**Hand-over after the visit: slung-load aircraft**

The customer is a start-up that supplies mountain building sites and power-line crews where no road goes. It wants an eight-arm, battery-driven cargo multirotor that carries 300 kg on a sling. The first units must be with its crews next season, and changes will follow from what they learn. After that it expects 40 a year. This is a premium working machine: reliability counts for more than price, but there is little money to tie up before the first flights.

**What it must do**
- Hover for 6 minutes with the full load and land with a fifth of the charge left.
- Give 1.5 times its loaded weight in thrust, for gusts and for stopping a descent.
- Bring the load down safely if one motor stops.
- Let the sling swing 25° off plumb in any direction, and release the load on the pilot's order.
- Show the pilot the load and the height above ground.

**Where it must fit**
- Landing pads are 6.5 m across, with the rotors turning.
- It travels standing in a box trailer, 2.1 m wide and 2.6 m high inside. Two people make it ready without tools.
- Ready to fly, without load, it may weigh 400 kg, which is what the trailer has left.
- Batteries are changed by hand on the pad, without tools. None may weigh more than 35 kg.

**Conditions**
- It works in rain and dust, on rough ground. Touchdown without load is at up to 1 m/s.
- The crew must be able to cut the drives at the aircraft and from outside the rotors.
- It must refuse to start if it isn't fully made ready.

Processes and suppliers are open.

The designer's answer:

## What the load asks

I budget 300 kg for the empty aircraft. A first sum of all pieces and cables comes nearer 354 kg, so I size for 654 kg loaded. Hover power is estimated at 141 kW.

- **Peak lift:** an arm gives an estimated 1,540 N at the speed limit of 3,000 rpm.
- **Sling:** all eight arms at their peak lift 1.9 times the loaded weight, so the load pulls 300 × 9.81 × 1.9 = 5.6 kN.
- **Landing:** three times the empty weight on four legs is 354 × 9.81 × 3 / 4 = 2.6 kN each. This assumes that the gear springs about 34 mm, with the rotors still carrying the weight.

## Lift, folding and structure

1. **Two rotors on each arm.** Eight single rotors could be 1.73 m across on a 6.5 m pad, and would need less power: ideally 76 kW, against about 90 kW for pairs of 1.45 m. But when one stops, its opposite must idle to keep the balance, and the other six carry 8/6 = 1.33 times their share. With sixteen rotors it is 16/14 = 1.14. I take the pairs, turning opposite ways, with 338 mm between their discs. Neighbouring discs clear each other by about 145 mm.

2. **Direct-drive motors.** Gearing would allow smaller motors, but adds sixteen gearboxes to seal and oil.
   - Hover needs 141 kW × 0.87 / 16 = 7.7 kW at the shaft. At about 2,190 rpm that is 33 N m.
   - The motor kit, 134 × 40 mm, is specified at 42 N m rated and 66 peak.
   - At 42 rpm/V it gives 0.227 N m/A: 185 A rated and 290 A peak, for a driver of 200 and 300 A.
   - Two 6004 bearings carry each rotor. The propeller hub is screwed to the bell, so the shaft carries no drive torque.

3. **Arms fold upward.** Folding down fails: an arm reaches 1.44 m beyond its hinge, which is 0.85 m above ground. Folding sideways fails too, because the next hinge is only 574 mm away. Detachable arms would need power connectors at every joint. So each arm swings up 96°, past centre, and its lock pin goes into a second hole to hold it there. The blades fold along the arm.

4. **Hinge above, lock pin below.** The pins are 175 mm apart. Peak lift, less the arm's weight, gives 1.9 kN m at the fold, so each pin carries 1.9 / 0.175 = 10.9 kN. The 12 mm ball lock pin is rated at 62 kN. A sensor sees each pin's tip, and the contactors stay open until all eight are home.

5. **Two stacked tubes to an arm.** They are 7075-T6, 60 × 2 and 50 × 2 mm, 82 mm between centres, joined by slit ties. One large tube would mean fewer pieces, but with two the upper carries the leads and the controllers sit beside the lower.
   - The root sees about 2.3 kN m. If the ties did nothing, the tubes would bend to 2.3e6 × 30 / 240,400 = 287 MPa, against a yield of about 500.
   - The upper stub tube has a 12 mm drain in its stressed underside, which about triples the stress at the hole's edge: in that case, past the yield. How far root block, tie and fork relieve it, and its fatigue, have to be worked out before release; if they relieve it too little, the tube needs a thicker wall. One stub must be load-tested.

6. **A bolted box for the hub.** Two 5 mm plates of 7075 stand 147 mm apart on eight root blocks. M8 screws clamp them, and spring pins take the shear. A welded frame would lose much of its strength beside the welds.

## Load and batteries share the belly

7. **Hook on the central axis.** A 20 mm spider carries its pull out to the root blocks. Two crossed pins let it swing 31° both ways. The hook is bought, rated 9 kN, with load cell and swivel. Three radial screws lock the nut that holds it.

8. **Four packs on the diagonals.** The batteries come to 120 kg. Three packs would weigh 40 kg each, over the limit; four weigh 30. They slide out between the legs on their cradles' floors, under acetal rails, and leave the centre to the hook. A sprung plunger holds each pack, and catches it again 125 mm further out, before it can tip. If the floors began with the cradles' walls, the inner 20 mm of each pack would lie bare, and from about 31° toward a pack, with each pin only some 23° over, the hook could touch it. So each floor runs on to 5 mm past its pack, and the hook meets the cradle first, at about 29°. At 25° it still clears the floor by 15 mm.

9. **Bent legs on skids.** Four 40 × 3 mm legs stand under root blocks and splay 22° to skids 1,156 mm apart. The hook's body hangs 332 mm above the ground.

## Current, leads and the stop

- Hover draws 141,000 / 89 = 1,584 A, or 396 A from each pack, which is rated at 600 A.
- Each pack has its own contactor and 600 A fuse to the plus ring, one of two copper rings. Each driver has a 250 A fuse.
- The 25 mm² feeds run through the upper tubes. They lie there in an open helix, which pays out as the arm folds.
- Coil power comes by two channels. Each passes the stop button, the key and a remote stop receiver, and any of the three cuts all drives.

## Making forty a year without costly moulds

- **Laser and brake:** plates, panels, hoods and cradles. A cradle is too deep for the brake, so two halves are welded along the floor.
- **Milling:** root blocks, knuckles, ties, carriers, controller cases and motor brackets. Inner corners have radii that a cutter can follow.
- **Turning:** sleeves, shafts, leg sockets, motor bases and bells; the last two are milled afterwards.
- **Tube work:** arms, skids and crossbars are sawn and drilled, and the leads' exits milled; legs are bent at a 120 mm radius.
- **Forming:** the lid is the only piece with a forming tool, and has 6° of draft.
- **Bought:** blades, motor kits, drivers, packs, contactors, fuses, avionics, camera, radar altimeter, hook, bearings, lock pins and rubber shoes.

## Building and servicing it

1. Fit spider and hook clevis to the lower plate, then the eight stubs with their fork knuckles.
2. Add contactors, converters and pack rails; bolt on the landing gear.
3. Fit busbars, fuses and avionics tray, then side panels and upper plate.
4. Hang the hook, cradles, radar and camera underneath.
5. Build the outer arms complete with controllers and motors.
6. Hang and lock the arms, draw their leads in, and bolt these to the rings through the open top.
7. Close lid and hatch, slide in the packs, and fit the propellers last.

In service, the hatch opens the avionics, and a key reaches the motor screws through ports in the bell.

## Check against the brief

- **300 kg load:** to be tested. The ratings of motors, drivers and packs are purchase specifications.
- **6 minutes' hover:** to be tested. 4 × 89 V × 65 Ah × 0.8 / 141 kW = 7.9 minutes.
- **1.5 times the weight:** to be tested. The packs' burst, 4,000 A at a sagged 80 V, is 320 kW, and (320/141)^(2/3) = 1.7. A pessimistic 176 kW for hover would leave 1.49 and 6.3 minutes, so hover power is measured first. Above 320 / 1.5^1.5 = 174 kW, packs with a higher burst must be bought, with plugs, fuses and contactors to suit.
- **One motor stopped:** to be tested. 33 × 16/14 = 38 N m, but at the pessimistic 176 kW it is 47, over the rating of 42. If hover takes more than 141 × 42 / 38 = 156 kW, motors of a higher rating must be bought, with drivers to suit, which adds weight.
- **Sling 25°:** met if ring and rope are under 55 mm wide, as at 25° their middle passes a crossbar at 30 mm. The joints give 31° each way, but there the rope rubs on the crossbar. The crossbars must stand further apart than the legs, and the offset clamps which that takes have to be worked out so that 25° stays free.
- **Release, view and height:** provided by hook, camera and radar altimeter; to be tested.
- **Pad 6.5 m:** met, 5.67 m over the discs.
- **Trailer:** met, about 1.87 m across and 2.29 m high, folded.
- **Ready without tools:** met as to tools: arms, pins and blades are worked by hand. Not shown for two people: the model has no wheels to bring 354 kg, or 234 without packs, out of the trailer. Clip-on wheels and a ramp have to be worked out, and lowering an arm tried.
- **400 kg:** met on the 354 kg estimate; to be weighed.
- **Packs:** met, 30 kg each, with hand latches and plugs. Tolerances may mean shifting a rail to make an odd latch drop in.
- **Rain and dust:** to be tested. The hub is sealed and vented, the motors drain, the drivers are potted.
- **Touchdown at 1 m/s:** to be tested by dropping the gear, also on rough ground. There one skid can land first, and load its two legs with more than 2.6 kN each. The tees stand only 18 mm off the ground, so legs and soles must spring the rest of the 34. Both have to be worked out before release.
- **Stop:** met by the circuit. While the rotors turn, the button on the hub is out of safe reach, and the remote stop has to serve. The coil fuses suit only the specified 2 W contactors.
- **Start lock:** missed in part. The arms' lock pins are sensed; pack latches and blades aren't, so the crew must check those. A loose pack could fall in flight, and a latch also drops in with its pack 125 mm out. So two switches in series on each, for pack home and latch in, must also keep the contactors open, which takes four more inputs; where the switches sit, and how their leads enter the sealed hub, has to be worked out. For the blades, a check by a slow first spin has to be worked out and tested.
- **Price:** not costed.
- **First units next season:** not shown; delivery times, above all of motors and packs, must be asked.

## To be done next

The model that follows has none of these changes yet. The first two and the last hold up its release, the third the order for the packs, with their plugs, fuses and contactors, and for the other arms' motors and drivers, and the making of these motors' bases and bells.

1. Complete the start lock, and try it with a latch left out, a pack on its second catch and a blade left folded.
2. Move the crossbars apart, and swing hook and rope past them and the cradles by hand.
3. Measure hover power on one arm, and settle the motors and packs.
4. Work out the drained stub, the landing on one skid and the wheels.

design.py (build123d, millimetres) builds the pieces and their assembly, and ends with product, the parts list, where each made piece names the folder of its shop programs. Its other words: bodies: what moves as one, the first standing still; joins: how the copies of a body hold; joints: a tree, each at 0 in the pose drawn; stops: copies that meet at the end of a range; cables: drawn only; order: each copy with the way it comes from, and how far; show: about six seconds of the product at work; carries: the load of its use; yearly: how many are made in a year; spec: the ratings, loads, sizes and flows of such a product; drives: what moves each axis; tools: tool points with their payload; balances: it walks, flies, swims or balances. Part 1 of 4:

FILE: design.py
"""Eight-arm, sixteen-rotor cargo multirotor for a slung load of 300 kg."""

import math
from functools import cache

from build123d import *



def sin(degrees):
    return math.sin(math.radians(degrees))


def cos(degrees):
    return math.cos(math.radians(degrees))


def tan(degrees):
    return math.tan(math.radians(degrees))


def polar(radius, degrees):
    return radius * cos(degrees), radius * sin(degrees)


# ---------------------------------------------------------------- sizes

CLEAR = {3: 3.4, 4: 4.5, 5: 5.5, 6: 6.6, 8: 9}  # ISO 273 medium
PITCH = {3: 0.5, 4: 0.7, 5: 0.8, 6: 1, 8: 1.25, 10: 1.5, 12: 1.75, 20: 2.5}
LEAD_IN = 0.5

# Arms: heights count from the middle between the two tubes
ARM_COUNT = 8
ARM_STEP = 360 / ARM_COUNT
ARM_ANGLES = [ARM_STEP * (k + 0.5) for k in range(ARM_COUNT)]
ARM_Z = 757
FOLD_R = 750
DIHEDRAL = 5
MOTOR_S = 1355  # from the fold, along the outer arm
TIP_S = 1405
UPPER_D, UPPER_Z = 60, 41
LOWER_D, LOWER_Z = 50, -41
TUBES = [(UPPER_D, UPPER_Z), (LOWER_D, LOWER_Z)]
TUBE_WALL = 2
EXIT_S, EXIT_L, EXIT_W = 1150, 84, 30  # the feeds leave the upper tube under the hood
DRAIN_R, DRAIN_D = 590, 12  # under the upper stub tube: water and the lock sensor's lead leave there
TRIM_T = 1.5
SPINE_FROM, SPINE_TO, SPINE_T, SPINE_BOND = 1068, 1385, 3, 0.1

# Ties and controller carriers
TIE_T, TIE_WALL, TIE_PLAY = 16, 7, 0.3  # the play takes the tolerance of drawn tube; the screw draws the slit 1 narrower
WAIST_W, WAIST_Z, WAIST_R, SLIT_W = 30, -3, 6.5, 6
STUB_TIE_S = -115
TIE_S = [115, 530, 552, 1055]
CARRIER_W, CARRIER_SHOULDER = 66, -15
CARRIER_TOP, CARRIER_TOP_W, CARRIER_TOP_TAP, CARRIER_SIDE_TAP = 84, 48, 10, 11

# Root blocks
ROOT_R, ROOT_L, ROOT_W = 396, 90, 80
ROOT_TOP, ROOT_BOTTOM = 76, -71
ROOT_BOLT = 32
ROOT_TAP, PANEL_TAP = 16, 8
ROOT_SCALLOP_R, ROOT_SCALLOP_Y, ROOT_SCALLOP_Z = 29, 48, -5
GLUE_PLAY = 0.3
DOWEL_D, DOWEL_L, DOWEL_DEPTH = 8, 16, 12  # slotted spring pins, ISO 8752

# Folding joint
FORK_T, TONGUE_T = 22, 27
KNUCKLE_WALL = 9  # the rings carry the pins' loads round to the sleeves
EAR_BLEND, TONGUE_FILLET = 12, 6.2  # ears and tongue run into the rings without a notch
HINGE_Z, LOCK_Z = 90, -85
PIN_D, PIN_PLAY, LOCK_PLAY, BUSH_D, BUSH_L = 12, 0.04, 0.1, 14, 12
PIN_GRIP = 50  # of the hinge bolt's shoulder, ISO 7379, and of the ball lock pin
LUG_R, LUG_ROOM = 11.5, 13.5
TONGUE_W, FORK_W, FORK_PLAY = 24, PIN_GRIP - 0.5, 0.2
SLEEVE_L, SLEEVE_FLANGE, SLEEVE_FLANGE_T, SLEEVE_MOUTH, SLEEVE_PLAY = 135, 2.5, 5, 2, 0.1
SLEEVE_BORE = {UPPER_D: 50, LOWER_D: 36}  # the leads pass the upper one; the lower one takes the pull of the lift
FORK_SEAT, TONGUE_SEAT = -5.5, 11.5  # where the sleeves' flanges bear
FOLD_RANGE = 96  # upward, till the tongue's toe lands in the fork, past centre
PARK_X, PARK_RISE, TOE_L, TOE_PLAY, TOE_R = -23, 6, 26, 0.15, 6.2  # with the arm folded, the lock pin goes in behind the hinge, over the toe
SENSOR, SENSOR_X, SENSOR_Z, SENSOR_SPAN, SENSOR_TAP = (11, 24, 11), -13.5, LOCK_Z + 2, 16, 6.5  # on the fork's far ear, beside the lock pin's tip
HEAVY_WASHER = (25, 10.5, 4)  # DIN 7349: it covers a shoulder screw's undercut, so that the nut has full thread

# Hub
PLATE_T = 5
FLOOR_Z = ARM_Z + ROOT_BOTTOM
ROOF_Z = ARM_Z + ROOT_TOP
BELLY_Z = FLOOR_Z - PLATE_T
DECK_Z = ROOF_Z + PLATE_T
PLATE_FLAT, PLATE_CORNER = 432, 450
PLATE_OPENING = 220
ROOF_WINDOW_R, ROOF_WINDOW = (340, 310), (80, 150)  # on the axes, and over the contactors
FLOOR_VENT_R = 255  # membrane vents
LINK_ANTENNA_R, LINK_ANTENNA_D, LINK_ANTENNA_H, LINK_ANTENNA_STUD = 400, 13, 140, 12  # under the floor, in sight of the pilot
PANEL_T, PANEL_FLAT, PANEL_BEND_R, PANEL_GAP = 2, 423, 2, 0.5  # a bead of silicone closes the gaps; it is left out
PANEL_SCREWS = [(34, 52), (34, -45)]  # beside the tubes, where a key reaches them
GROMMET_HOLE, GROMMET_BORE, GROMMET_LIP = 20, 15, 2
INLET_Y, INLET_Z = (-38, -72), 16
SWITCH_HOLE, SWITCH_Y = 22.3, 50  # IEC 60947-5-1 panel hole
FLOOR_GROMMETS = [(0, -300), (0, -95)]  # for camera and radar, and for the hook

# Lid and hatch: heights of the underside count from the upper plate, insets from the rim
LID_FLAT, LID_CORNER, LID_T = 440, 458, 2.5
LID_BAND, LID_LEDGE, LID_LAND = 5, 8, 10.5
LID_SKIRT, LID_DRAFT, LID_RIM_R, LID_SLOPE = 8, 6, 5, 20
LID_CROWN_FROM, LID_CROWN_TO, LID_REBATE = 55, 145, 187.5
LID_OPENING = 220
BEAD_FROM, BEAD_TO, BEAD_W = 290, 386, 40
LID_SCREW_R, HATCH_SCREW_R = 405, 230
HATCH_FLAT = 242
HATCH_VENTS = [(0, 150), (-70, -180)]
HATCH_PULL, PULL_SPAN = (105, -150, 45), 64
GASKET_INSET, GASKET_W, HATCH_LIFT, SEAL_T = 9, 6, 3, 0.8
LID_FOAM, HATCH_FOAM = 7, 4.5  # free heights: the screws squeeze the foam down to the spacers
ANTENNA_X, ANTENNA_D, ANTENNA_H, ANTENNA_M, ANTENNA_HOLE = 268, 26, 88, 12, 12.5

# Load spider and hook
SPIDER_T, SPIDER_R, SPIDER_ROOT_W, SPIDER_TIP_W, SPIDER_BOLT_R = 20, 345, 32, 16, 336
CLEVIS_D, CLEVIS_L, CLEVIS_M, CLEVIS_STUD, CLEVIS_SLOT, CLEVIS_SLOT_L = 50, 56, 20, 37, 21, 43
CLEVIS_PIN_D, CLEVIS_PIN_DROP, CLEVIS_EDGE, CLEVIS_THREAD_FROM = 16, 36, 4, 4  # pin ISO 2341
CLEVIS_DOWEL_Y = 17.5
CLEVIS_PITCH, CLEVIS_NUT_D, CLEVIS_NUT_FACE, CLEVIS_NUT_T = 1, 32, 27, 10  # lock nut M20 x 1 with radial screws
SWING_Z = BELLY_Z - CLEVIS_PIN_DROP
LINK_DROP = 75  # between the two crossed pins
EYE_R, EYE_W, EYE_FOOT = 17, CLEVIS_SLOT - 1, -26.5  # of link and load cell

# Power distribution and avionics
BAR_T, BAR_W = 8, 20
PLUS_R, PLUS_Z = 165, 65
MINUS_R, MINUS_Z = 215, 40
RETURN_ANGLE, FEED_ANGLE, FUSE_ANGLE = -11, 3, 7.5  # from the diagonal, and to each side of an arm: no fuse covers a minus lug
CONTACTOR_R, CONTACTOR_POLE, CONTACTOR_EAR = 300, 14, 38
LUG_T, LUG_L, ARM_FUSE_L = 4, 38, 62
CONVERTER_R, CONVERTER_EAR = 325, 56
DAMPER_R, DAMPER_H = 110, 15
TRAY_T, TRAY_FLAT = 3, 140
TRAY_Z = FLOOR_Z + SPIDER_T + DAMPER_H
BOARD_L, BOARD_W, BOARD_T, BOARD_R, BOARD_Y, BOARD_LIFT = 170, 90, 1.6, 3, 68, 8
BOARD_HOLES = [*((x, y) for x in (-80, 0, 80) for y in (-40, 40)), (-44, 8), (44, 8)]
ARM_PORTS, DRIVER_PORT_ASIDE = [(way * x, way * 40) for way in (1, -1) for x in (60, 20, -20, -60)], 10.5
PILOT_PORTS = {"Power B": (-58, -25), "Upper motors": (-40, -25), "Packs": (-20, -25), "Data": (0, -25), "Locks": (20, -25), "Lower motors": (40, -25), "Power A": (58, -25)}
BOARD_PORTS = {  # where each plug stands on the hub board
    **{f"Lock {k + 1}": place for k, place in enumerate(ARM_PORTS)},
    **{f"Driver {2 * k + n + 1}": (x + way * math.copysign(DRIVER_PORT_ASIDE, y), y) for k, (x, y) in enumerate(ARM_PORTS) for n, way in enumerate((1, -1))},
    **{f"Contactor {k + 1}": place for k, place in enumerate([(74, 25), (-74, 25), (-74, -25), (74, -25)])},
    **{f"{name} {channel}": (way * x, 25) for channel, way in (("A", 1), ("B", -1)) for name, x in (("Stop", 12), ("Key", 24), ("Remote", 40))},
    "Supply 1": (79, 0), "Supply 2": (-79, 0), "Hook": (44, -14), "Camera": (28, -14), "Radar": (12, -14), "Radio": (-28, -14), **PILOT_PORTS,
}

# Packs and cradles, along the diagonals
PACK_FROM, PACK_TO, PACK_W, PACK_H, PACK_Z = 165, 462, 240, 212, 450
PACK_EDGE, PACK_LEAD_IN = 5, 12
LATCH_X, LATCH_Z, CATCH_TRAVEL = 440, PACK_Z + 24, 125  # the plunger drops in again before a drawn pack can tip
PLUNGER_M, PLUNGER_PITCH, PLUNGER_THREAD, PLUNGER_PIN, PLUNGER_TRAVEL = 16, 1.5, 26, 8, 8
LATCH_PLAY = 1.5  # of the pin in the pack's sockets: it takes up the tolerances of rail and welded cradle
BOSS_D, BOSS_SPIGOT_D = 24, 20
PLUG_Z, PLUG_T = 590, 36
CRADLE_T, CRADLE_BEND_R, CRADLE_PLAY = 3, 3, 1.6
CRADLE_FROM, CRADLE_TO, CRADLE_FLANGE_TO, CRADLE_FLANGE_Y, CRADLE_NOSE = 185, 456, 305, 150, 46
CRADLE_LIP, CRADLE_LIP_H = 160, 20  # the floor runs on past the pack's inner edge, and keeps the swinging hook off it
CRADLE_SCREWS = [(x, y) for x in (200, 262, 292) for y in (-139, 139)]
RAIL_Y, RAIL_W, RAIL_TO, RAIL_PLAY, RAIL_RAMP = 70, 18, 425, 1, (25, 10)  # over each pack
RAIL_NOSE, RAIL_FILLET, RAIL_SCREW_X, RAIL_SEAT, RAIL_BORE = (15, 22), 6.5, (190, 290, 390), 7.5, 11

# Landing gear
LEG_D, LEG_WALL, LEG_SPLAY, LEG_BEND_R = 40, 3, 22, 120
LEG_X, LEG_Y = polar(ROOT_R, ARM_ANGLES[0])
LEG_SOCKET_D, LEG_SOCKET_L, LEG_FLANGE_D, LEG_FLANGE_T, LEG_BOLT_DROP = 50, 78, 106, 8, 44
LEG_TOP = BELLY_Z - LEG_FLANGE_T
SKID_X, SKID_Z, SKID_L, SKID_WALL = 578, 42, 890, 2.5
KNEE_Z = SKID_Z + (SKID_X - LEG_X) / tan(LEG_SPLAY)
SHIN_L = (SKID_X - LEG_X) / sin(LEG_SPLAY)
TEE_R, TEE_L, TEE_SHOULDER, TEE_H, TEE_SEAT, TEE_BOLT = 24, 56, 30, 84, 26, 58
CROSSBAR_D, CROSSBAR_WALL, CROSSBAR_Z = 25, 2, 345
CROSSBAR_X = SKID_X - (CROSSBAR_Z - SKID_Z) * tan(LEG_SPLAY)
CLAMP_LOW, CLAMP_HIGH, CLAMP_BOLT = -10, 46, 18
CLAMP_BOSS_D, CLAMP_SHOULDER, CLAMP_REACH, CLAMP_SEAT, CLAMP_PIN = 32, 42, 80, 36, 62
SLIP = 0.2
FOOT_L, FOOT_W, FOOT_END = 60, 50, 6  # the soles hold the tees 18 off the ground, so that the skids spring
RUBBER_GRIP = 0.025  # feet and plugs are stretched or squeezed by this share

# Camera and radar
CAMERA_Y, CAMERA_DROP, CAMERA_R, CAMERA_M = -462, 75, 62, 12
CAMERA_TONGUE_W = 76
CAMERA_NUT_D, CAMERA_NUT_T = 60, 12
RADAR_Y, RADAR_Z, RADAR_L, RADAR_W, RADAR_H = -372, 432, 160, 64, 46
HANGER_T, HANGER_W, HANGER_SLOT, HANGER_FLANGE, HANGER_BEND_R, HANGER_HOLE_X, HANGER_HOLE_Y = 3, 52, 12, 26, 3, 17, 15

# Speed controllers and their hoods
CASE_S, CASE_L, CASE_W, CASE_H, CASE_WALL, CASE_FLOOR, CASE_R = 1165, 160, 84, 34, 2.5, 4, 8
CASE_LID_T = 1.5
CASE_SCREW_X, CASE_SCREW_Y, CASE_BOSS_R = 72, 20, 5
FIN_H, FIN_T, FIN_GAP = 10, 3, 6
FIN_X = [-30 + k * (FIN_T + FIN_GAP) for k in range(11)]
SERVICE_X, SERVICE_L, SERVICE_W = -50, 22, 44
LEAD_Z = 14
FEED_D, FEED_X = 10, (30, 45)
SIGNAL_D, SIGNAL_X = 4, 57
SENSOR_LEAD_D = 3
PHASE_D, PHASE_Y = 8, (-10, 0, 10)
FEED_PLUG, PHASE_PLUG = (42, 16, 10), (30, 14, 12)
BUNDLE = {"plus": (7, 10), "minus": (7, -10), "signal": (3, 19)}  # in the upper tube, for the left controller
SENSOR_LEAD_Z, GROMMET_SLIT = -21, 0.5
NOTCH_H, FEED_NOTCH_X, FEED_NOTCH_W, PHASE_NOTCH_W, COMB_T, COMB_PLAY = 22, 42.5, 41, 31, 3, 0.2
HOOD_T, HOOD_BEND_R, HOOD_FROM, HOOD_TO = 2, 3, 1072, 1272
HOOD_TOP_W, HOOD_W, HOOD_HEM, HOOD_NOSE_R, HOOD_SCREW_Y = 60, 124, 16, 26, 16
STRAPS = [(4, 1168), (4, 1204), (3, 1168), (7, 1168)]  # (arm, place along it)

# Motor bracket
BRACKET_L, BRACKET_WAIST_L, BRACKET_FLANGE = 72, 46, 14
BRACKET_TOP, BRACKET_BOTTOM = 92, -80
BRACKET_UPPER_R, BRACKET_LOWER_R, BRACKET_WAIST_W, BRACKET_SLIT, BRACKET_FILLET = 36, 32, 36, 11, 8.5
BRACKET_WINDOW_D, BRACKET_SCREW_X = 25, 13

# Motor: heights count from the bracket's face
MOTOR_D, MOTOR_BOLT_R, MOTOR_TAP = 152, 36, 12
SPIGOT_D, SPIGOT_H = 50, 3
BASE_T, SHOULDER_D, TOWER_D, TOWER_H = 6, 102, 53, 48
BASE_POCKET_R, BASE_SPOKE_W = 44, 7
BASE_DRAIN_R, BASE_DRAIN_ANGLE = 40, 17  # to each side of a spoke: rain leaves the pockets beside the bracket
VENT_R, VENT_W, VENT_ARC, LEAD_VENT = 61, 14, 22, 225
BEARING_ID, BEARING_OD, BEARING_W, BEARING_Z, BEARING_SHOULDER_D = 20, 42, 12, (6, 36), 37  # 6004-2RS C3
BEARING_FLOAT = 0.1  # the upper outer ring stands off its shoulder, and is bonded where the shaft's nut sets it: the balls take no preload
STATOR_ID, STATOR_OD, STATOR_Z, STATOR_H, SLOTS, COIL_HEAD = 96, 134, 7, 40, 36, 3
COIL_ROOM_W, COIL_GAP = 18, 1  # the coils' heads lie in a ring groove of the base and one of the bell's roof
AIR_GAP, MAGNETS, MAGNET_T, YOKE_OD = 0.5, 42, 3, 147
BELL_RIM, BELL_ROOF, BELL_TOP, BELL_EDGE, BELL_BOSS_D, BELL_H = STATOR_Z, 50, 54, 7, 54, 62
BELL_PORT_R, BELL_PORT_W, BELL_PORT_ARC = 37, 16, 46
BELL_VENT_R, BELL_VENT_W, BELL_VENT_ARC, BELL_VENTS = 57, 14, 10, 12
SHAFT_END, SHAFT_THREAD_TO, SHAFT_THREAD_PITCH, SHAFT_BORE, PILOT_D, PILOT_H = -2, 8, 1, 10, 26, 4
SHAFT_BORE_TO = 60  # blind: the closed head keeps rain from the nut and the lower bearing
JOURNAL_PRESS, SHAFT_PRESS = 0.01, 0.04  # k5 in the bearings, s6 in the bell
SPACER_D, SPACER_BORE, SPACER_L = 26, 20.5, BEARING_Z[1] - BEARING_Z[0] - BEARING_W

# Propeller
PROP_BOLT_R, PROP_BASE_T, PROP_STEP, PROP_CAP_T = 20, 12, 7, 5
BLADE_PIVOT, BLADE_PAD_R, BLADE_PAD_T, BLADE_PAD_L, BLADE_PIN_D = 45, 22, 13, 30, 12
BLADE_STOP = 22.7  # from the pivot to the hub's middle block
BLADE_RANGE = 90 + math.degrees(math.acos(BLADE_PAD_R / math.hypot(BLADE_STOP, BLADE_PAD_R)) - math.atan(BLADE_PAD_R / BLADE_STOP))
WASHER_D, WASHER_T = 42, 2
ORING_D, ORING_CORD, GROOVE_W, GROOVE_DEPTH, BLADE_FLOAT = 24, 4, 4.8, 2.8, 0.4  # squeezed by a fifth under the inner washer, it gives the blade its friction
BLADE_BOLT_L, BLADE_BOLT_BORE, BLADE_BUSH_D = 30, 19, 18
PROP_BLOCK_H = BLADE_FLOAT + BLADE_PAD_T + 2 * WASHER_T
PROP_TOP = PROP_BASE_T + PROP_BLOCK_H + PROP_CAP_T
BLADE_BOLT_SEAT = PROP_TOP - BLADE_BOLT_L  # the shoulder bears in hub and cap, and the nut is drawn tight on its end
BLADE_Z = BELL_H + PROP_BASE_T + BLADE_FLOAT + WASHER_T + BLADE_PAD_T / 2
BLADE_PITCH, BLADE_EDGE = 510, 1.8
BLADE_ROWS = [  # from the pivot: leading edge, trailing edge, thickness, share of the pitch, share of the aerofoil
    (BLADE_PAD_L, 21, -21, 12.4, 0, 0), (80, 28, -44, 12, 0.35, 0.55), (130, 37, -66, 11, 0.78, 1), (180, 40, -70, 10.4, 0.97, 1),
    (230, 40, -69, 9.8, 1, 1), (280, 38, -66, 9.1, 1, 1), (330, 36, -62, 8.4, 1, 1), (380, 34, -58, 7.6, 1, 1),
    (430, 32, -54, 6.8, 1, 1), (480, 30, -50, 6, 1, 1), (530, 27, -46, 5.2, 1, 1), (580, 24, -42, 4.4, 1, 1),
    (630, 19, -38, 3.6, 1, 1), (680, 5, -33, 2.8, 1, 1)]
UPPER_SPINS = [-1, -1, 1, 1, 1, 1, -1, -1]  # 1: anticlockwise from above; each lower rotor turns against its upper one
ROTOR_POSE = [105, 95, 90, 90, 110, 93, 105, 90, 90, 90, 84, 90, 86, 90, 89, 91]  # from the arm: upper, lower, arm by arm

LOW = (Align.CENTER, Align.CENTER, Align.MIN)
HIGH = (Align.CENTER, Align.CENTER, Align.MAX)
ALONG_X, ALONG_Y = (0, 90, 0), (-90, 0, 0)
CUT = Mode.SUBTRACT
QUARTERS = (0, 90, 180, 270)
DIAGONALS = (45, 135, 225, 315)
LEG_ARMS = (0, 3, 4, 7)

# ---------------------------------------------------------------- shared sketches


def profile(points):
    """The half section of a turned piece, from (radius, height) corners."""
    with BuildSketch(Plane.XZ) as half:
        Polygon(*points, align=None)
    return half.sketch


def octagon(flat, corner=None, z=0):
    """Flats at that distance from the centre; the corners, over the arms, are clipped at that radius."""
    with BuildSketch(Plane.XY.offset(z)) as outline:
        RegularPolygon(flat, ARM_COUNT, major_radius=False, rotation=ARM_STEP / 2)
        if corner:
            RegularPolygon(corner, ARM_COUNT, major_radius=False, mode=Mode.INTERSECT)
    return outline.sketch


def kidney(radius, width, arc):
    """A curved slot about the x axis."""
    with BuildSketch() as slot:
        SlotArc(CenterArc((0, 0), radius, -arc / 2, arc, mode=Mode.PRIVATE), width)
    return slot.sketch


def folded(plane, corners, thickness, radius):
    """The section of bent sheet, from the corners of its middle line."""
    with BuildSketch(plane) as strip:
        with BuildLine():
            FilletPolyline(*corners, radius=radius + thickness / 2)
        trace(line_width=thickness)
    return strip.sketch.clean()


def mirrored(half):
    """A symmetric line, from the corners of its right half."""
    return [(-x, y) for x, y in half[::-1]] + half


def corners_at(sketch, half_width, low, high):
    """The corners of a symmetric outline that lie so far from its middle, between two heights."""
    return [v for v in sketch.vertices() if abs(abs(v.X) - half_width) < 1e-4 and low < v.Y < high]


def twin_rings(upper_r, lower_r, waist, blend):
    """Two rings round the tubes, joined by a waist."""
    with BuildSketch() as rings:
        for radius, z in ((upper_r, UPPER_Z), (lower_r, LOWER_Z)):
            with Locations((0, z)):
                Circle(radius)
        Rectangle(waist, UPPER_Z - LOWER_Z)
        fillet(corners_at(rings, waist / 2, LOWER_Z, UPPER_Z), blend)
    return rings.sketch


def tube_seats(play, slit=0):
    """The two bores for the tubes, and the slit between them that lets a screw draw them tight."""
    with BuildSketch() as seats:
        for d, z in TUBES:
            with Locations((0, z)):
                Circle((d + play) / 2)
        if slit:
            Rectangle(slit, UPPER_Z - LOWER_Z)
    return seats.sketch


@cache
def make_ring(outside, inside, high):
    with BuildPart() as ring:
        Cylinder(outside / 2, high, align=LOW)
        Cylinder(inside / 2, high, align=LOW, mode=CUT)
    return ring.part


def mouths(builder, axis):
    """The rims of the bores in the faces that look along that axis."""
    return [edge for face in builder.faces().filter_by(axis) for wire in face.inner_wires() for edge in wire.edges()]


def drilled(d, depth):
    """A blind hole with the drill's point, from z = 0 down."""
    with BuildPart() as hole:
        revolve(profile([(0, 0), (d / 2, 0), (d / 2, -depth), (0, -depth - 0.3 * d)]))
    return hole.part


@cache
def tapped(m, depth):
    """A blind tapped hole from z = 0 down: the thread at its major diameter, the tap drill two pitches deeper."""
    with BuildPart() as hole:
        Cylinder(m / 2, depth, align=HIGH)
        add(drilled(tap_drill(m), depth + 2 * PITCH[m]))
    return hole.part


def tap_drill(m):
    return round(m - PITCH[m] + 0.01, 1)


def clamp_hole(waist):
    """Across the slit: clear on the +y side, M6 on the other."""
    with BuildPart() as hole:
        Cylinder(CLEAR[6] / 2, waist / 2, rotation=ALONG_Y, align=LOW)
        Cylinder(3, waist / 2, rotation=ALONG_Y, align=HIGH)
    return hole.part


# ---------------------------------------------------------------- hub

ROOT_BOLTS = [(x, y) for x in (-ROOT_BOLT, ROOT_BOLT) for y in (-ROOT_BOLT, ROOT_BOLT)]
ROOT_DOWELS = [(0, -ROOT_BOLT), (0, ROOT_BOLT)]  # they take the shear between block and plates


def around(angles, points):
    """Those points, repeated at each angle about the hub's axis."""
    return [(x * cos(a) - y * sin(a), x * sin(a) + y * cos(a)) for a in angles for x, y in points]


ROOT_HOLES = around(ARM_ANGLES, [(ROOT_R + x, y) for x, y in ROOT_BOLTS])
DOWEL_HOLES = around(ARM_ANGLES, [(ROOT_R + x, y) for x, y in ROOT_DOWELS])
FLOOR_DOWEL_HOLES = [*DOWEL_HOLES, (0, CLEVIS_DOWEL_Y)]
SPIDER_HOLES = around(ARM_ANGLES, [(SPIDER_BOLT_R, 0)])
PLUS_POSTS, MINUS_POSTS = around(QUARTERS, [(PLUS_R, 0)]), around(QUARTERS, [(MINUS_R, 0)])
CONTACTOR_HOLES = around(DIAGONALS, [(CONTACTOR_R, y) for y in (-CONTACTOR_EAR, CONTACTOR_EAR)])
CONVERTER_HOLES = around((0, 180), [(CONVERTER_R, y) for y in (-CONVERTER_EAR, CONVERTER_EAR)])
CRADLE_HOLES = around(DIAGONALS, CRADLE_SCREWS)
RAIL_HOLES = around(DIAGONALS, [(x, y) for y in (-RAIL_Y, RAIL_Y) for x in RAIL_SCREW_X])
FLOOR_VENTS, LINK_ANTENNA_HOLES = around(QUARTERS, [(FLOOR_VENT_R, 0)]), around(QUARTERS[:3], [(LINK_ANTENNA_R, 0)])
HANGER_HOLES = [(side * (RADAR_L / 2 - HANGER_HOLE_X), RADAR_Y + y) for side in (1, -1) for y in (-HANGER_HOLE_Y, HANGER_HOLE_Y)]
LID_HOLES = around(QUARTERS + DIAGONALS, [(LID_SCREW_R, 0)])
HATCH_HOLES = around(QUARTERS + DIAGONALS, [(HATCH_SCREW_R, 0)])
ANTENNA_HOLES = [(ANTENNA_X, 0), (-ANTENNA_X, 0)]
DAMPER_HOLES = around([ARM_ANGLES[k] for k in LEG_ARMS], [(DAMPER_R, 0)])
FLOOR_TAPS = {4: CONVERTER_HOLES, 5: CONTACTOR_HOLES + HANGER_HOLES + CRADLE_HOLES + RAIL_HOLES}
SPIDER_TAPS = {4: DAMPER_HOLES, 6: SPIDER_HOLES}
PANEL_TAPS = [Location((ROOT_L / 2, side * y, z), ALONG_X) for side in (1, -1) for y, z in PANEL_SCREWS]


@cache
def make_lower_plate():
    with BuildPart() as plate:
        with BuildSketch():
            add(octagon(PLATE_FLAT, PLATE_CORNER))
            with Locations((0, CAMERA_Y + CAMERA_TONGUE_W / 2)):
                SlotCenterToCenter(CAMERA_TONGUE_W, CAMERA_TONGUE_W, rotation=90)
            holes = [(CLEAR[8], ROOT_HOLES + PLUS_POSTS + MINUS_POSTS), (CLEAR[6], SPIDER_HOLES), (CLEVIS_M + 0.5, [(0, 0)]),
                     (CAMERA_M + 0.5, [(0, CAMERA_Y)]), (GROMMET_HOLE, FLOOR_GROMMETS), (ANTENNA_HOLE, FLOOR_VENTS + LINK_ANTENNA_HOLES),
                     (DOWEL_D, FLOOR_DOWEL_HOLES), *FLOOR_TAPS.items()]
            for d, points in holes:
                with Locations(*points):
                    Circle(d / 2, mode=CUT)
        extrude(amount=PLATE_T)
    return plate.part


@cache
def make_upper_plate():
    with BuildPart() as plate:
        with BuildSketch():
            add(octagon(PLATE_FLAT, PLATE_CORNER))
            add(octagon(PLATE_OPENING), mode=CUT)
            for radius, start in zip(ROOF_WINDOW_R, (0, ARM_STEP)):
                with PolarLocations(radius, 4, start):
                    RectangleRounded(*ROOF_WINDOW, 25, mode=CUT)
            for d, points in ((CLEAR[8], ROOT_HOLES), (DOWEL_D, DOWEL_HOLES), (4, LID_HOLES + HATCH_HOLES), (ANTENNA_HOLE, ANTENNA_HOLES)):
                with Locations(*points):
                    Circle(d / 2, mode=CUT)
        extrude(amount=PLATE_T)
    return plate.part


def root_outline():
    with BuildSketch() as outline:
        with Locations((0, (ROOT_TOP + ROOT_BOTTOM) / 2)):
            RectangleRounded(ROOT_W, ROOT_TOP - ROOT_BOTTOM, 2)
        with Locations((ROOT_SCALLOP_Y, ROOT_SCALLOP_Z), (-ROOT_SCALLOP_Y, ROOT_SCALLOP_Z)):
            Circle(ROOT_SCALLOP_R, mode=CUT)
    return outline.sketch


@cache
def make_root_block():
    with BuildPart() as block:
        with BuildSketch(Plane.YZ):
            add(root_outline())
            add(tube_seats(GLUE_PLAY), mode=CUT)
        extrude(amount=ROOT_L / 2, both=True)
        chamfer(mouths(block, Axis.X), LEAD_IN)
        for z, turn in ((ROOT_TOP, 0), (ROOT_BOTTOM, 180)):
            with Locations(*[Location((x, y, z), (turn, 0, 0)) for x, y in ROOT_BOLTS]):
                add(tapped(8, ROOT_TAP), mode=CUT)
            with Locations(*[Location((x, y, z), (turn, 0, 0)) for x, y in ROOT_DOWELS]):
                add(drilled(DOWEL_D, DOWEL_DEPTH), mode=CUT)
        with Locations(*PANEL_TAPS):
            add(tapped(4, PANEL_TAP), mode=CUT)
        with Locations((0, 0, UPPER_Z), (0, 0, LOWER_Z)):
            add(clamp_hole(ROOT_W), mode=CUT)  # cross bolts
    return block.part


PANEL_WING = Plane.YZ.offset(ROOT_R + ROOT_L / 2)


def panel_line():
    """The middle of the sheet, seen from above."""
    half, front, flat = ARM_STEP / 2, ROOT_R + ROOT_L / 2 + PANEL_T / 2, PANEL_FLAT + PANEL_T / 2
    left = [(flat, (front - flat * cos(half)) / sin(half)), *around([half], [(front, -PANEL_GAP)])]
    return [(x, -y) for x, y in left[::-1]] + left


def panel(holes=()):
    """A wall from one arm's middle to the next; x points out of the hub."""
    with BuildPart() as wall:
        extrude(folded(Plane.XY.offset(ROOT_BOTTOM + PANEL_GAP), panel_line(), PANEL_T, PANEL_BEND_R), amount=ROOT_TOP - ROOT_BOTTOM - 2 * PANEL_GAP, dir=(0, 0, 1))
        for side in (1, -1):
            with BuildSketch(Plane(Rot(0, 0, side * ARM_STEP / 2) * PANEL_WING.location)):
                add(tube_seats(4 * PANEL_GAP))
                with Locations(*[(-side * y, z) for y, z in PANEL_SCREWS]):
                    Circle(CLEAR[4] / 2)
            extrude(amount=2 * PANEL_T, both=True, mode=CUT)
        for d, y, z in holes:
            with Locations((PANEL_FLAT, y, z)):
                Cylinder(d / 2, 4 * PANEL_T, rotation=ALONG_X, mode=CUT)
    return wall.part


@cache
def make_side_panel():
    return panel()


@cache
def make_power_panel():
    return panel([(GROMMET_HOLE, y, INLET_Z) for y in INLET_Y])


@cache
def make_switch_panel():
    return panel([(SWITCH_HOLE, y, 0) for y in (-SWITCH_Y, SWITCH_Y)])


def lid_body(grow, below=0):
    """All that lies under the lid's underside (grow = 0) or under its top (grow = LID_T)."""
    def ring(inset, z):
        return octagon(LID_FLAT - inset, LID_CORNER - inset, z)

    shift, rise = grow * tan(LID_SLOPE / 2), LID_LAND - LID_BAND + 0.5
    spread = rise / tan(LID_SLOPE) + shift
    with BuildPart() as body:
        rim = ring(LID_T - grow / cos(LID_DRAFT) - below * tan(LID_DRAFT), -LID_SKIRT - below)
        extrude(rim, amount=below + LID_SKIRT + LID_BAND + grow, taper=LID_DRAFT)
        fillet(body.edges().group_by(Axis.Z)[-1], LID_RIM_R + grow)
        loft([ring(LID_CROWN_FROM, LID_BAND + grow), ring(LID_CROWN_TO, LID_LAND + grow)], ruled=True)
        with BuildSketch(Plane.XY.offset(LID_LAND + grow - rise)):
            with PolarLocations((BEAD_FROM + BEAD_TO) / 2, ARM_COUNT, ARM_STEP / 2):
                Rectangle(BEAD_TO - BEAD_FROM + 2 * spread, BEAD_W + 2 * spread)
        extrude(amount=rise, taper=90 - LID_SLOPE)  # a stiffening bead over each arm
        extrude(ring(LID_REBATE + shift, LID_LAND + grow), amount=LID_LAND - LID_LEDGE, dir=(0, 0, -1), taper=90 - LID_SLOPE, mode=CUT)  # the hatch's rebate
    return body.part


@cache
def make_lid():
    with BuildPart() as lid:
        add(lid_body(LID_T))
        add(lid_body(0, below=1), mode=CUT)
        with BuildSketch():
            add(octagon(LID_OPENING))
            for d, points in ((CLEAR[5], LID_HOLES + HATCH_HOLES), (ANTENNA_HOLE, ANTENNA_HOLES)):
                with Locations(*points):
                    Circle(d / 2)
        extrude(amount=2 * LID_LAND, mode=CUT)
    return lid.part


PULL_PLACE = Location((*HATCH_PULL[:2], 0), (0, 0, HATCH_PULL[2]))


def hatch_outline(inset=0):
    with BuildSketch() as outline:
        add(octagon(HATCH_FLAT - inset))
        fillet(outline.vertices(), 40 - inset)
    return outline.sketch


@cache
def make_hatch():
    with BuildPart() as hatch:
        with BuildSketch():
            add(hatch_outline())
            for d, points in ((CLEAR[4], HATCH_HOLES), (ANTENNA_HOLE, HATCH_VENTS)):
                with Locations(*points):
                    Circle(d / 2, mode=CUT)
            with Locations(PULL_PLACE), GridLocations(PULL_SPAN, 0, 2, 1):
                Circle(CLEAR[4] / 2, mode=CUT)
        extrude(amount=LID_T)
    return hatch.part


@cache
def make_antenna_spacer():
    """Stands the antenna on the upper plate, so that the lid takes no knocks"""
    return make_ring(ANTENNA_D, ANTENNA_HOLE, LID_LAND)


@cache
def make_load_spider():
    """Spreads the hook's pull over the lower plate, out to where the root blocks begin"""
    with BuildPart() as spider:
        with BuildSketch() as star:
            crotch = SPIDER_ROOT_W / 2 / tan(ARM_STEP / 2)
            spoke = [(crotch, -SPIDER_ROOT_W / 2), (SPIDER_R, -SPIDER_TIP_W / 2), (SPIDER_R, SPIDER_TIP_W / 2)]
            Polygon(*around(ARM_ANGLES, spoke), align=None)
            fillet([v for v in star.vertices() if math.hypot(v.X, v.Y) < SPIDER_R / 2], 12)
            fillet([v for v in star.vertices() if math.hypot(v.X, v.Y) > SPIDER_R], 5)
            Circle((CLEVIS_M + 0.5) / 2, mode=CUT)
            for m, points in SPIDER_TAPS.items():
                with Locations(*points):
                    Circle(m / 2, mode=CUT)
        extrude(amount=SPIDER_T)
    return spider.part


CLEVIS_PROFILE = [(0, -CLEVIS_L), (CLEVIS_D / 2 - CLEVIS_EDGE, -CLEVIS_L), (CLEVIS_D / 2, CLEVIS_EDGE - CLEVIS_L), (CLEVIS_D / 2, 0), (CLEVIS_M / 2, 0),
                  (CLEVIS_M / 2, CLEVIS_STUD - 1.5), (CLEVIS_M / 2 - 1.5, CLEVIS_STUD), (0, CLEVIS_STUD)]


@cache
def make_hook_clevis():
    """Its lock nut draws the shoulder tight under plate and spider, and a dowel keeps its pin fore and aft"""
    with BuildPart() as clevis:
        revolve(profile(CLEVIS_PROFILE))
        with Locations((0, 0, -CLEVIS_L)):
            Box(CLEVIS_D + 2, CLEVIS_SLOT, CLEVIS_SLOT_L, align=LOW, mode=CUT)
        with Locations((0, 0, -CLEVIS_PIN_DROP)):
            Cylinder((CLEVIS_PIN_D + SLIP) / 2, CLEVIS_D + 2, rotation=ALONG_Y, mode=CUT)
        with Locations((0, CLEVIS_DOWEL_Y, 0)):
            add(drilled(DOWEL_D, DOWEL_DEPTH), mode=CUT)
    return clevis.part


def eye():
    """Hangs on a clevis pin that lies along y through the origin."""
    with BuildSketch(Plane.XZ) as side:
        Circle(EYE_R)
        Rectangle(2 * EYE_R, -EYE_FOOT, align=(Align.CENTER, Align.MAX))
        Circle((CLEVIS_PIN_D + SLIP) / 2, mode=CUT)
    return side.sketch


LINK_END = CLEVIS_PIN_DROP - CLEVIS_L - LINK_DROP
LINK_PROFILE = [(0, LINK_END), (CLEVIS_D / 2 - CLEVIS_EDGE, LINK_END), (CLEVIS_D / 2, LINK_END + CLEVIS_EDGE), (CLEVIS_D / 2, EYE_FOOT - 1), (CLEVIS_D / 2 - 1, EYE_FOOT), (0, EYE_FOOT)]


@cache
def make_hook_link():
    """An eye above and a fork below, crossed, so that the hook follows the sling both ways"""
    with BuildPart() as link:
        revolve(profile(LINK_PROFILE))
        extrude(eye(), amount=EYE_W / 2, both=True)
        with Locations((0, 0, LINK_END)):
            Box(CLEVIS_SLOT, CLEVIS_D + 2, CLEVIS_SLOT_L, align=LOW, mode=CUT)
        with Locations((0, 0, -LINK_DROP)):
            Cylinder((CLEVIS_PIN_D + SLIP) / 2, CLEVIS_D + 2, rotation=ALONG_X, mode=CUT)
    return link.part


FUSE_ANGLES = [a + side * FUSE_ANGLE for a in ARM_ANGLES for side in (-1, 1)]
PLUS_TAPS = around([*FUSE_ANGLES, *DIAGONALS], [(PLUS_R, 0)])
MINUS_TAPS = around([*(a + side * FEED_ANGLE for a in ARM_ANGLES for side in (-1, 1)), *(a + RETURN_ANGLE for a in DIAGONALS)], [(MINUS_R, 0)])


def busbar(radius, posts, taps):
    with BuildPart() as ring:
        with BuildSketch():
            Circle(radius + BAR_W / 2)
            Circle(radius - BAR_W / 2, mode=CUT)
            for d, points in ((CLEAR[8], posts), (8, taps)):
                with Locations(*points):
                    Circle(d / 2, mode=CUT)
        extrude(amount=BAR_T)
    return ring.part


@cache
def make_plus_busbar():
    return busbar(PLUS_R, PLUS_POSTS, PLUS_TAPS)


@cache
def make_minus_busbar():
    return busbar(MINUS_R, MINUS_POSTS, MINUS_TAPS)


@cache
def make_avionics_tray():
    with BuildPart() as tray:
        with BuildSketch() as outline:
            add(octagon(TRAY_FLAT))
            fillet(outline.vertices(), 15)
            for d, points in ((CLEAR[4], DAMPER_HOLES), (CLEAR[3], [(x, BOARD_Y + y) for x, y in BOARD_HOLES]), (GROMMET_HOLE, FLOOR_GROMMETS[1:])):
                with Locations(*points):
                    Circle(d / 2, mode=CUT)
        extrude(amount=TRAY_T)
    return tray.part


@cache
def make_hub_board():
    with BuildPart() as board:
        with BuildSketch():
            RectangleRounded(BOARD_L, BOARD_W, BOARD_R)
            with Locations(*BOARD_HOLES):
                Circle(1.6, mode=CUT)
        extrude(amount=BOARD_T)
    return board.part


CRADLE_Y, CRADLE_TOP, CRADLE_BOTTOM = (PACK_W + CRADLE_PLAY + CRADLE_T) / 2, BELLY_Z - CRADLE_T / 2, PACK_Z - CRADLE_T / 2
CRADLE_LINE = [(0, CRADLE_BOTTOM), (CRADLE_Y, CRADLE_BOTTOM), (CRADLE_Y, CRADLE_TOP), (CRADLE_FLANGE_Y, CRADLE_TOP)]


@cache
def make_left_cradle_half():
    """A cradle is too deep for the brake: its halves are welded along the floor, from below"""
    with BuildPart() as cradle:
        extrude(folded(Plane.YZ.offset(CRADLE_LIP), CRADLE_LINE, CRADLE_T, CRADLE_BEND_R), amount=CRADLE_TO - CRADLE_LIP, dir=(1, 0, 0))
        with BuildSketch(Plane.XZ) as side:
            Polygon((CRADLE_FROM + 22, PACK_Z + 70), (CRADLE_FLANGE_TO - 20, BELLY_Z - 30), (CRADLE_FROM + 22, BELLY_Z - 30), align=None)
            Polygon((CRADLE_FROM + 22, PACK_Z + 26), (CRADLE_TO - 50, PACK_Z + 26), (CRADLE_FLANGE_TO, BELLY_Z - 44), align=None)
            fillet(side.vertices(), 8)
            Polygon((CRADLE_LIP - 1, BELLY_Z + 1), (CRADLE_LIP - 1, PACK_Z + CRADLE_LIP_H), (CRADLE_FROM, PACK_Z + CRADLE_LIP_H), (CRADLE_FROM, BELLY_Z + 1), align=None)
            Polygon((CRADLE_FLANGE_TO, BELLY_Z + 1), (CRADLE_FLANGE_TO, BELLY_Z - 16), (CRADLE_TO, PACK_Z + CRADLE_NOSE), (CRADLE_TO + 1, PACK_Z + CRADLE_NOSE), (CRADLE_TO + 1, BELLY_Z + 1), align=None)
            with Locations((LATCH_X, LATCH_Z)):
                Circle((BOSS_SPIGOT_D + SLIP) / 2)
        extrude(amount=CRADLE_FLANGE_Y + 1, both=True, mode=CUT)
        with BuildSketch(Plane.XY.offset(CRADLE_BOTTOM)):
            with Locations(((CRADLE_FROM + CRADLE_TO) / 2, 0)):
                RectangleRounded(CRADLE_TO - CRADLE_FROM - 70, PACK_W - 70, 25)
        extrude(amount=CRADLE_T, both=True, mode=CUT)
        with Locations(*[(x, y, CRADLE_TOP) for x, y in CRADLE_SCREWS]):
            Cylinder(CLEAR[5] / 2, 2 * CRADLE_T, mode=CUT)
    return cradle.part


@cache
def make_right_cradle_half():
    return mirror(make_left_cradle_half(), Plane.XZ)

BOSS_PROFILE = [(BOSS_SPIGOT_D / 2 - LEAD_IN, 0), (BOSS_SPIGOT_D / 2, LEAD_IN), (BOSS_SPIGOT_D / 2, CRADLE_T), (BOSS_D / 2, CRADLE_T),
                (BOSS_D / 2, PLUNGER_THREAD - LEAD_IN), (BOSS_D / 2 - LEAD_IN, PLUNGER_THREAD)]


@cache
def make_plunger_boss():
    """Stands in that wall of a cradle which is clear of the leg, and is welded from outside only"""
    with BuildPart() as boss:
        revolve(profile([(PLUNGER_M / 2, 0), *BOSS_PROFILE, (PLUNGER_M / 2, PLUNGER_THREAD)]))
    return boss.part


RAIL_H = BELLY_Z - PACK_Z - PACK_H - RAIL_PLAY


@cache
def make_pack_rail():
    """Hangs from z = 0. It keeps the pack from tipping or lifting, and its nose is the pack's stop"""
    back, low = PACK_FROM - RAIL_NOSE[0], -RAIL_H - RAIL_NOSE[1]
    with BuildPart() as rail:
        with BuildSketch(Plane.XZ) as side:
            Polygon((back, 0), (back, low), (PACK_FROM, low), (PACK_FROM, -RAIL_H), (RAIL_TO - RAIL_RAMP[0], -RAIL_H), (RAIL_TO, RAIL_RAMP[1] - RAIL_H), (RAIL_TO, 0), align=None)
            fillet(side.vertices().sort_by_distance((PACK_FROM, -RAIL_H, 0))[0], RAIL_FILLET)
        extrude(amount=RAIL_W / 2, both=True)
        with Locations(*[(x, 0, -RAIL_SEAT) for x in RAIL_SCREW_X]):
            Cylinder(CLEAR[5] / 2, RAIL_SEAT, align=LOW, mode=CUT)
            Cylinder(RAIL_BORE / 2, RAIL_H, align=HIGH, mode=CUT)
    return rail.part


HANGER_DROP = BELLY_Z - RADAR_Z - RADAR_H / 2
HANGER_LINE = [(-HANGER_FLANGE, -HANGER_T / 2), (HANGER_T / 2, -HANGER_T / 2), (HANGER_T / 2, RADAR_Z - BELLY_Z)]


@cache
def make_radar_hanger():
    """Its origin is where the radar's side would meet the lower plate."""
    with BuildPart() as hanger:
        extrude(folded(Plane.XZ, HANGER_LINE, HANGER_T, HANGER_BEND_R), amount=HANGER_W / 2, both=True)
        for y in (-HANGER_HOLE_Y, HANGER_HOLE_Y):
            with Locations((-HANGER_HOLE_X, y, 0)):
                Cylinder(CLEAR[5] / 2, 4 * HANGER_T, mode=CUT)
            with Locations((0, y, -HANGER_DROP)):
                Cylinder(CLEAR[5] / 2, 4 * HANGER_T, rotation=ALONG_X, mode=CUT)
        with BuildSketch(Plane.YZ):
            with Locations((0, -HANGER_DROP / 2)):
                SlotOverall(HANGER_DROP - 70, HANGER_SLOT, rotation=90)
        extrude(amount=2 * HANGER_T, both=True, mode=CUT)
    return hanger.part


CAMERA_NUT_PROFILE = [(CAMERA_M / 2, 0), (CAMERA_NUT_D / 2 - 1, 0), (CAMERA_NUT_D / 2, 1), (CAMERA_NUT_D / 2, CAMERA_NUT_T - 2),
                      (CAMERA_NUT_D / 2 - 2, CAMERA_NUT_T), (CAMERA_M / 2, CAMERA_NUT_T)]


@cache
def make_camera_nut():
    with BuildPart() as nut:
        revolve(profile(CAMERA_NUT_PROFILE))  # knurled rim
    return nut.part


# ---------------------------------------------------------------- arms

STUB_FROM = ROOT_R - ROOT_L / 2
STUB_L = FOLD_R - FORK_T - STUB_FROM
ARM_TUBE_L = TIP_S - TONGUE_T


def tube(d, wall, length, pins=()):
    """Along x from 0, with M6 cross holes at those places."""
    with BuildPart() as piece:
        with BuildSketch(Plane.YZ):
            Circle(d / 2)
            Circle(d / 2 - wall, mode=CUT)
        extrude(amount=length)
        for x in pins:
            with Locations((x, 0, 0)):
                Cylinder(CLEAR[6] / 2, 2 * d, rotation=ALONG_Y, mode=CUT)
    return piece.part


@cache
def make_upper_stub_tube():
    with BuildPart() as piece:
        add(tube(UPPER_D, TUBE_WALL, STUB_L, [ROOT_L / 2]))
        with Locations((DRAIN_R - STUB_FROM, 0, 0)):
            Cylinder(DRAIN_D / 2, UPPER_D, align=HIGH, mode=CUT)
    return piece.part


@cache
def make_lower_stub_tube():
    return tube(LOWER_D, TUBE_WALL, STUB_L, [ROOT_L / 2])


@cache
def make_upper_arm_tube():
    with BuildPart() as piece:
        add(tube(UPPER_D, TUBE_WALL, ARM_TUBE_L))
        with BuildSketch(Plane.XZ):
            with Locations((EXIT_S - TONGUE_T, 0)):
                SlotOverall(EXIT_L, EXIT_W)
        extrude(amount=UPPER_D, both=True, mode=CUT)
    return piece.part


@cache
def make_lower_arm_tube():
    return tube(LOWER_D, TUBE_WALL, ARM_TUBE_L)


SPINE_SCREWS = [CASE_S - CASE_SCREW_X, CASE_S + CASE_SCREW_X, MOTOR_S - BRACKET_SCREW_X, MOTOR_S + BRACKET_SCREW_X]


@cache
def make_spine():
    """The bright bar between the tubes. It is bonded to both, and the screws of carriers and bracket pass through it, which sets their places"""
    low, high = LOWER_Z + LOWER_D / 2 + SPINE_BOND, UPPER_Z - UPPER_D / 2 - SPINE_BOND
    with BuildPart() as spine:
        with BuildSketch():
            with Locations(((SPINE_FROM + SPINE_TO) / 2, (low + high) / 2)):
                RectangleRounded(SPINE_TO - SPINE_FROM, high - low, 3)
            with Locations(*[(s, WAIST_Z) for s in SPINE_SCREWS]):
                Circle(CLEAR[6] / 2, mode=CUT)
        extrude(amount=SPINE_T)
    return spine.part


@cache
def make_root_grommet():
    """Shuts the upper tube's mouth in the hub; each lead is slipped into it by a slit"""
    leads = [(SIGNAL_D if core == "signal" else FEED_D, side * y, z) for core, (y, z) in BUNDLE.items() for side in (1, -1)]
    with BuildPart() as grommet:
        with BuildSketch():
            Circle((UPPER_D - 2 * TUBE_WALL - COMB_PLAY) / 2)
            for d, x, y in (*leads, (SENSOR_LEAD_D, 0, SENSOR_LEAD_Z)):
                with Locations(Location((x, y), math.degrees(math.atan2(y, x)))):
                    Circle((d + COMB_PLAY) / 2, mode=CUT)
                    Rectangle(UPPER_D / 2, GROMMET_SLIT, align=(Align.MIN, Align.CENTER), mode=CUT)
        extrude(amount=COMB_T)
    return grommet.part


def sleeve_d(tube_d):
    return tube_d - 2 * TUBE_WALL - GLUE_PLAY


def sleeve_profile(tube_d):
    r, bore, end = sleeve_d(tube_d) / 2, SLEEVE_BORE[tube_d] / 2, SLEEVE_L - SLEEVE_FLANGE_T
    return [(r + SLEEVE_FLANGE, -SLEEVE_FLANGE_T), (r + SLEEVE_FLANGE, 0), (r, 0), (r, end - 1), (r - LEAD_IN, end),
            (bore + LEAD_IN, end), (bore, end - LEAD_IN), (bore, SLEEVE_MOUTH - SLEEVE_FLANGE_T), (bore + SLEEVE_MOUTH, -SLEEVE_FLANGE_T)]


def sleeve(tube_d):
    """Passes through a knuckle, and is bonded in the tube"""
    with BuildPart() as piece:
        revolve(profile(sleeve_profile(tube_d)))
    return piece.part


@cache
def make_upper_sleeve():
    return sleeve(UPPER_D)


@cache
def make_lower_sleeve():
    return sleeve(LOWER_D)


def sleeve_seats(seat, way):
    """The bores for both sleeves, with room for their flanges on the joint's side."""
    with BuildPart() as seats:
        for d, z in TUBES:
            with Locations((seat, 0, z)):
                Cylinder((sleeve_d(d) + SLEEVE_PLAY) / 2, 4 * TONGUE_T, rotation=ALONG_X)
                Cylinder(sleeve_d(d) / 2 + SLEEVE_FLANGE + GLUE_PLAY / 2, 2 * TONGUE_T, rotation=(0, 90 * way, 0), align=LOW)
                Cone((sleeve_d(d) + SLEEVE_PLAY) / 2 + LEAD_IN, (sleeve_d(d) + SLEEVE_PLAY) / 2, LEAD_IN, rotation=(0, -90 * way, 0), align=LOW)
    return seats.part


def knuckle_rings():
    return twin_rings(UPPER_D / 2 + KNUCKLE_WALL, LOWER_D / 2 + KNUCKLE_WALL, WAIST_W, WAIST_R)


PARK_Z = HINGE_Z + PARK_RISE


def fork_outline():
    with BuildSketch() as outline:
        add(knuckle_rings())
        for low, high in ((UPPER_Z, PARK_Z + LUG_R), (LOCK_Z - LUG_R, LOWER_Z)):
            with Locations((0, (low + high) / 2)):
                Rectangle(FORK_W, high - low)
        fillet(corners_at(outline, FORK_W / 2, LOCK_Z, HINGE_Z), EAR_BLEND)
    return outline.sketch


FORK_PINS = [(0, HINGE_Z), (PARK_X, PARK_Z), (0, LOCK_Z)]
SENSOR_PLACE = Location((SENSOR_X, -FORK_W / 2, SENSOR_Z), (90, 0, 0))
SENSOR_SCREWS = [(0, -SENSOR_SPAN / 2), (0, SENSOR_SPAN / 2)]


def pin_hole(d, width):
    """Along y through a lug of that width, with a lead-in on the side that the pin comes from."""
    with BuildPart() as hole:
        Cylinder(d / 2, width, rotation=ALONG_Y)
        with Locations((0, width / 2, 0)):
            Cone(d / 2, d / 2 + LEAD_IN, LEAD_IN, rotation=ALONG_Y, align=HIGH)
    return hole.part


@cache
def make_fork_knuckle():
    """The stub's half of the fold; the joint's face is x = 0."""
    with BuildPart() as fork:
        extrude(Plane.YZ * fork_outline(), amount=FORK_T, dir=(-1, 0, 0))
        with BuildSketch(Plane.XZ):
            with Locations(*FORK_PINS):
                Circle(LUG_R)
            with Locations((PARK_X / 2, PARK_Z)):
                Rectangle(-PARK_X, 2 * LUG_R)
        extrude(amount=FORK_W / 2, both=True)
        for z, way in ((HINGE_Z - LUG_ROOM, LOW), (LOCK_Z + LUG_ROOM, HIGH)):
            with Locations((0, 0, z)):
                Box(4 * FORK_T, TONGUE_W + FORK_PLAY, 3 * LUG_ROOM, align=way, mode=CUT)
        add(sleeve_seats(FORK_SEAT, 1), mode=CUT)
        with Locations(*[(x, 0, z) for x, z in FORK_PINS]):
            add(pin_hole(PIN_D, FORK_W), mode=CUT)
        with Locations(SENSOR_PLACE), Locations(*SENSOR_SCREWS):
            add(tapped(3, SENSOR_TAP), mode=CUT)
    return fork.part


TONGUE_HINGE = (HINGE_Z * sin(DIHEDRAL), HINGE_Z * cos(DIHEDRAL))  # the pins, as the rising outer arm sees them
TONGUE_LOCK = (LOCK_Z * sin(DIHEDRAL), LOCK_Z * cos(DIHEDRAL))
TONGUE_PINS = [(BUSH_D, TONGUE_HINGE), (PIN_D + LOCK_PLAY, TONGUE_LOCK)]


def tongue_outline():
    low, high = TONGUE_LOCK[1], TONGUE_HINGE[1]
    with BuildSketch() as outline:
        add(knuckle_rings())
        with Locations((0, (low + high) / 2)):
            Rectangle(2 * UPPER_D, high - low - 2 * (LUG_R + TONGUE_FILLET), mode=Mode.INTERSECT)
            Rectangle(TONGUE_W, high - low + 2 * LUG_R)
        fillet(corners_at(outline, TONGUE_W / 2, low, high), TONGUE_FILLET)
    return outline.sketch


def hinge_lug():
    """From the side. Folded, its toe lies level between the floor of the fork's slot and the parked lock pin."""
    turn, top, back = FOLD_RANGE + DIHEDRAL, PARK_RISE - PIN_D / 2 - TOE_PLAY, TONGUE_T - TONGUE_HINGE[0]
    heel, root = (LUG_ROOM * sin(turn) - LUG_R) / cos(turn), (top * cos(turn) - LUG_R) / sin(turn)
    toe = around([-turn], [(heel, -LUG_ROOM), (-TOE_L, -LUG_ROOM), (-TOE_L, top), (root, top)])
    with BuildSketch() as lug:
        Polygon((back, -LUG_R), (back, LUG_R), *toe[::-1], (-LUG_R, 0), (0, 0), (0, -LUG_R), align=None)
        fillet(lug.vertices().sort_by_distance((*toe[-1], 0))[0], TOE_R)
        Circle(LUG_R)
    return Pos(*TONGUE_HINGE) * lug.sketch


@cache
def make_tongue_knuckle():
    """The outer arm's half of the fold; its face is slanted by the dihedral."""
    with BuildPart() as tongue:
        extrude(Plane.YZ.offset(TONGUE_T) * tongue_outline(), amount=2 * TONGUE_T, dir=(-1, 0, 0))
        split(bisect_by=Plane((0, 0, 0), z_dir=(cos(DIHEDRAL), 0, -sin(DIHEDRAL))), keep=Keep.TOP)
        with BuildSketch(Plane.XZ):
            add(hinge_lug())
            with Locations(TONGUE_LOCK):
                Circle(LUG_R)
        extrude(amount=TONGUE_W / 2, both=True)
        add(sleeve_seats(TONGUE_SEAT, -1), mode=CUT)
        for d, (x, z) in TONGUE_PINS:
            with Locations((x, 0, z)):
                add(pin_hole(d, TONGUE_W), mode=CUT)
    return tongue.part


def tie_outline():
    return twin_rings(UPPER_D / 2 + TIE_WALL, LOWER_D / 2 + TIE_WALL, WAIST_W, WAIST_R)


def slit_clamp(outline):
    with BuildPart() as clamp:
        with BuildSketch(Plane.YZ):
            add(outline)
            add(tube_seats(TIE_PLAY, SLIT_W), mode=CUT)
        extrude(amount=TIE_T / 2, both=True)
        chamfer(mouths(clamp, Axis.X), LEAD_IN)
        with Locations((0, 0, WAIST_Z)):
            add(clamp_hole(WAIST_W), mode=CUT)
    return clamp.part


@cache
def make_tie():
    return slit_clamp(tie_outline())


def carrier_outline():
    foot = LOWER_Z - CARRIER_W / 2
    with BuildSketch() as outline:
        with Locations((0, UPPER_Z)):
            Circle(UPPER_D / 2 + TIE_WALL)
        for width, low, high in ((CARRIER_TOP_W, UPPER_Z, CARRIER_TOP), (WAIST_W, LOWER_Z, UPPER_Z), (CARRIER_W, foot, CARRIER_SHOULDER)):
            with Locations((0, (low + high) / 2)):
                Rectangle(width, high - low)
        fillet(corners_at(outline, WAIST_W / 2, LOWER_Z, UPPER_Z) + corners_at(outline, CARRIER_TOP_W / 2, UPPER_Z, CARRIER_TOP - 1), WAIST_R)
        fillet(corners_at(outline, CARRIER_W / 2, foot - 1, foot + 1), WAIST_R)
    return outline.sketch


CARRIER_SIDE_HOLES = [Location((0, side * CARRIER_W / 2, LOWER_Z + z), (-90 * side, 0, 0)) for side in (1, -1) for z in (-CASE_SCREW_Y, CASE_SCREW_Y)]
CARRIER_TOP_HOLES = [Location((0, y, CARRIER_TOP)) for y in (-HOOD_SCREW_Y, HOOD_SCREW_Y)]


@cache
def make_controller_carrier():
    with BuildPart() as carrier:
        add(slit_clamp(carrier_outline()))
        with Locations(*CARRIER_SIDE_HOLES):
            add(tapped(5, CARRIER_SIDE_TAP), mode=CUT)
        with Locations(*CARRIER_TOP_HOLES):
            add(tapped(4, CARRIER_TOP_TAP), mode=CUT)
    return carrier.part


CASE_SCREWS = [(x, y) for x in (-CASE_SCREW_X, CASE_SCREW_X) for y in (-CASE_SCREW_Y, CASE_SCREW_Y)]
CASE_INLETS = [(FEED_D, FEED_X[0]), (FEED_D, FEED_X[1]), (SIGNAL_D, SIGNAL_X)]


def case_room():
    with BuildSketch() as room:
        RectangleRounded(CASE_L - 2 * CASE_WALL, CASE_W - 2 * CASE_WALL, CASE_R - CASE_WALL)
        with Locations(*[(math.copysign(CASE_L / 2, x), y) for x, y in CASE_SCREWS]):
            SlotCenterToCenter(CASE_L - 2 * CASE_SCREW_X, 2 * CASE_BOSS_R, mode=CUT)
        fillet(corners_at(room, CASE_L / 2 - CASE_WALL, -CASE_SCREW_Y - CASE_BOSS_R - 1, CASE_SCREW_Y + CASE_BOSS_R + 1), CASE_R - CASE_WALL - 0.3)
    return room.sketch
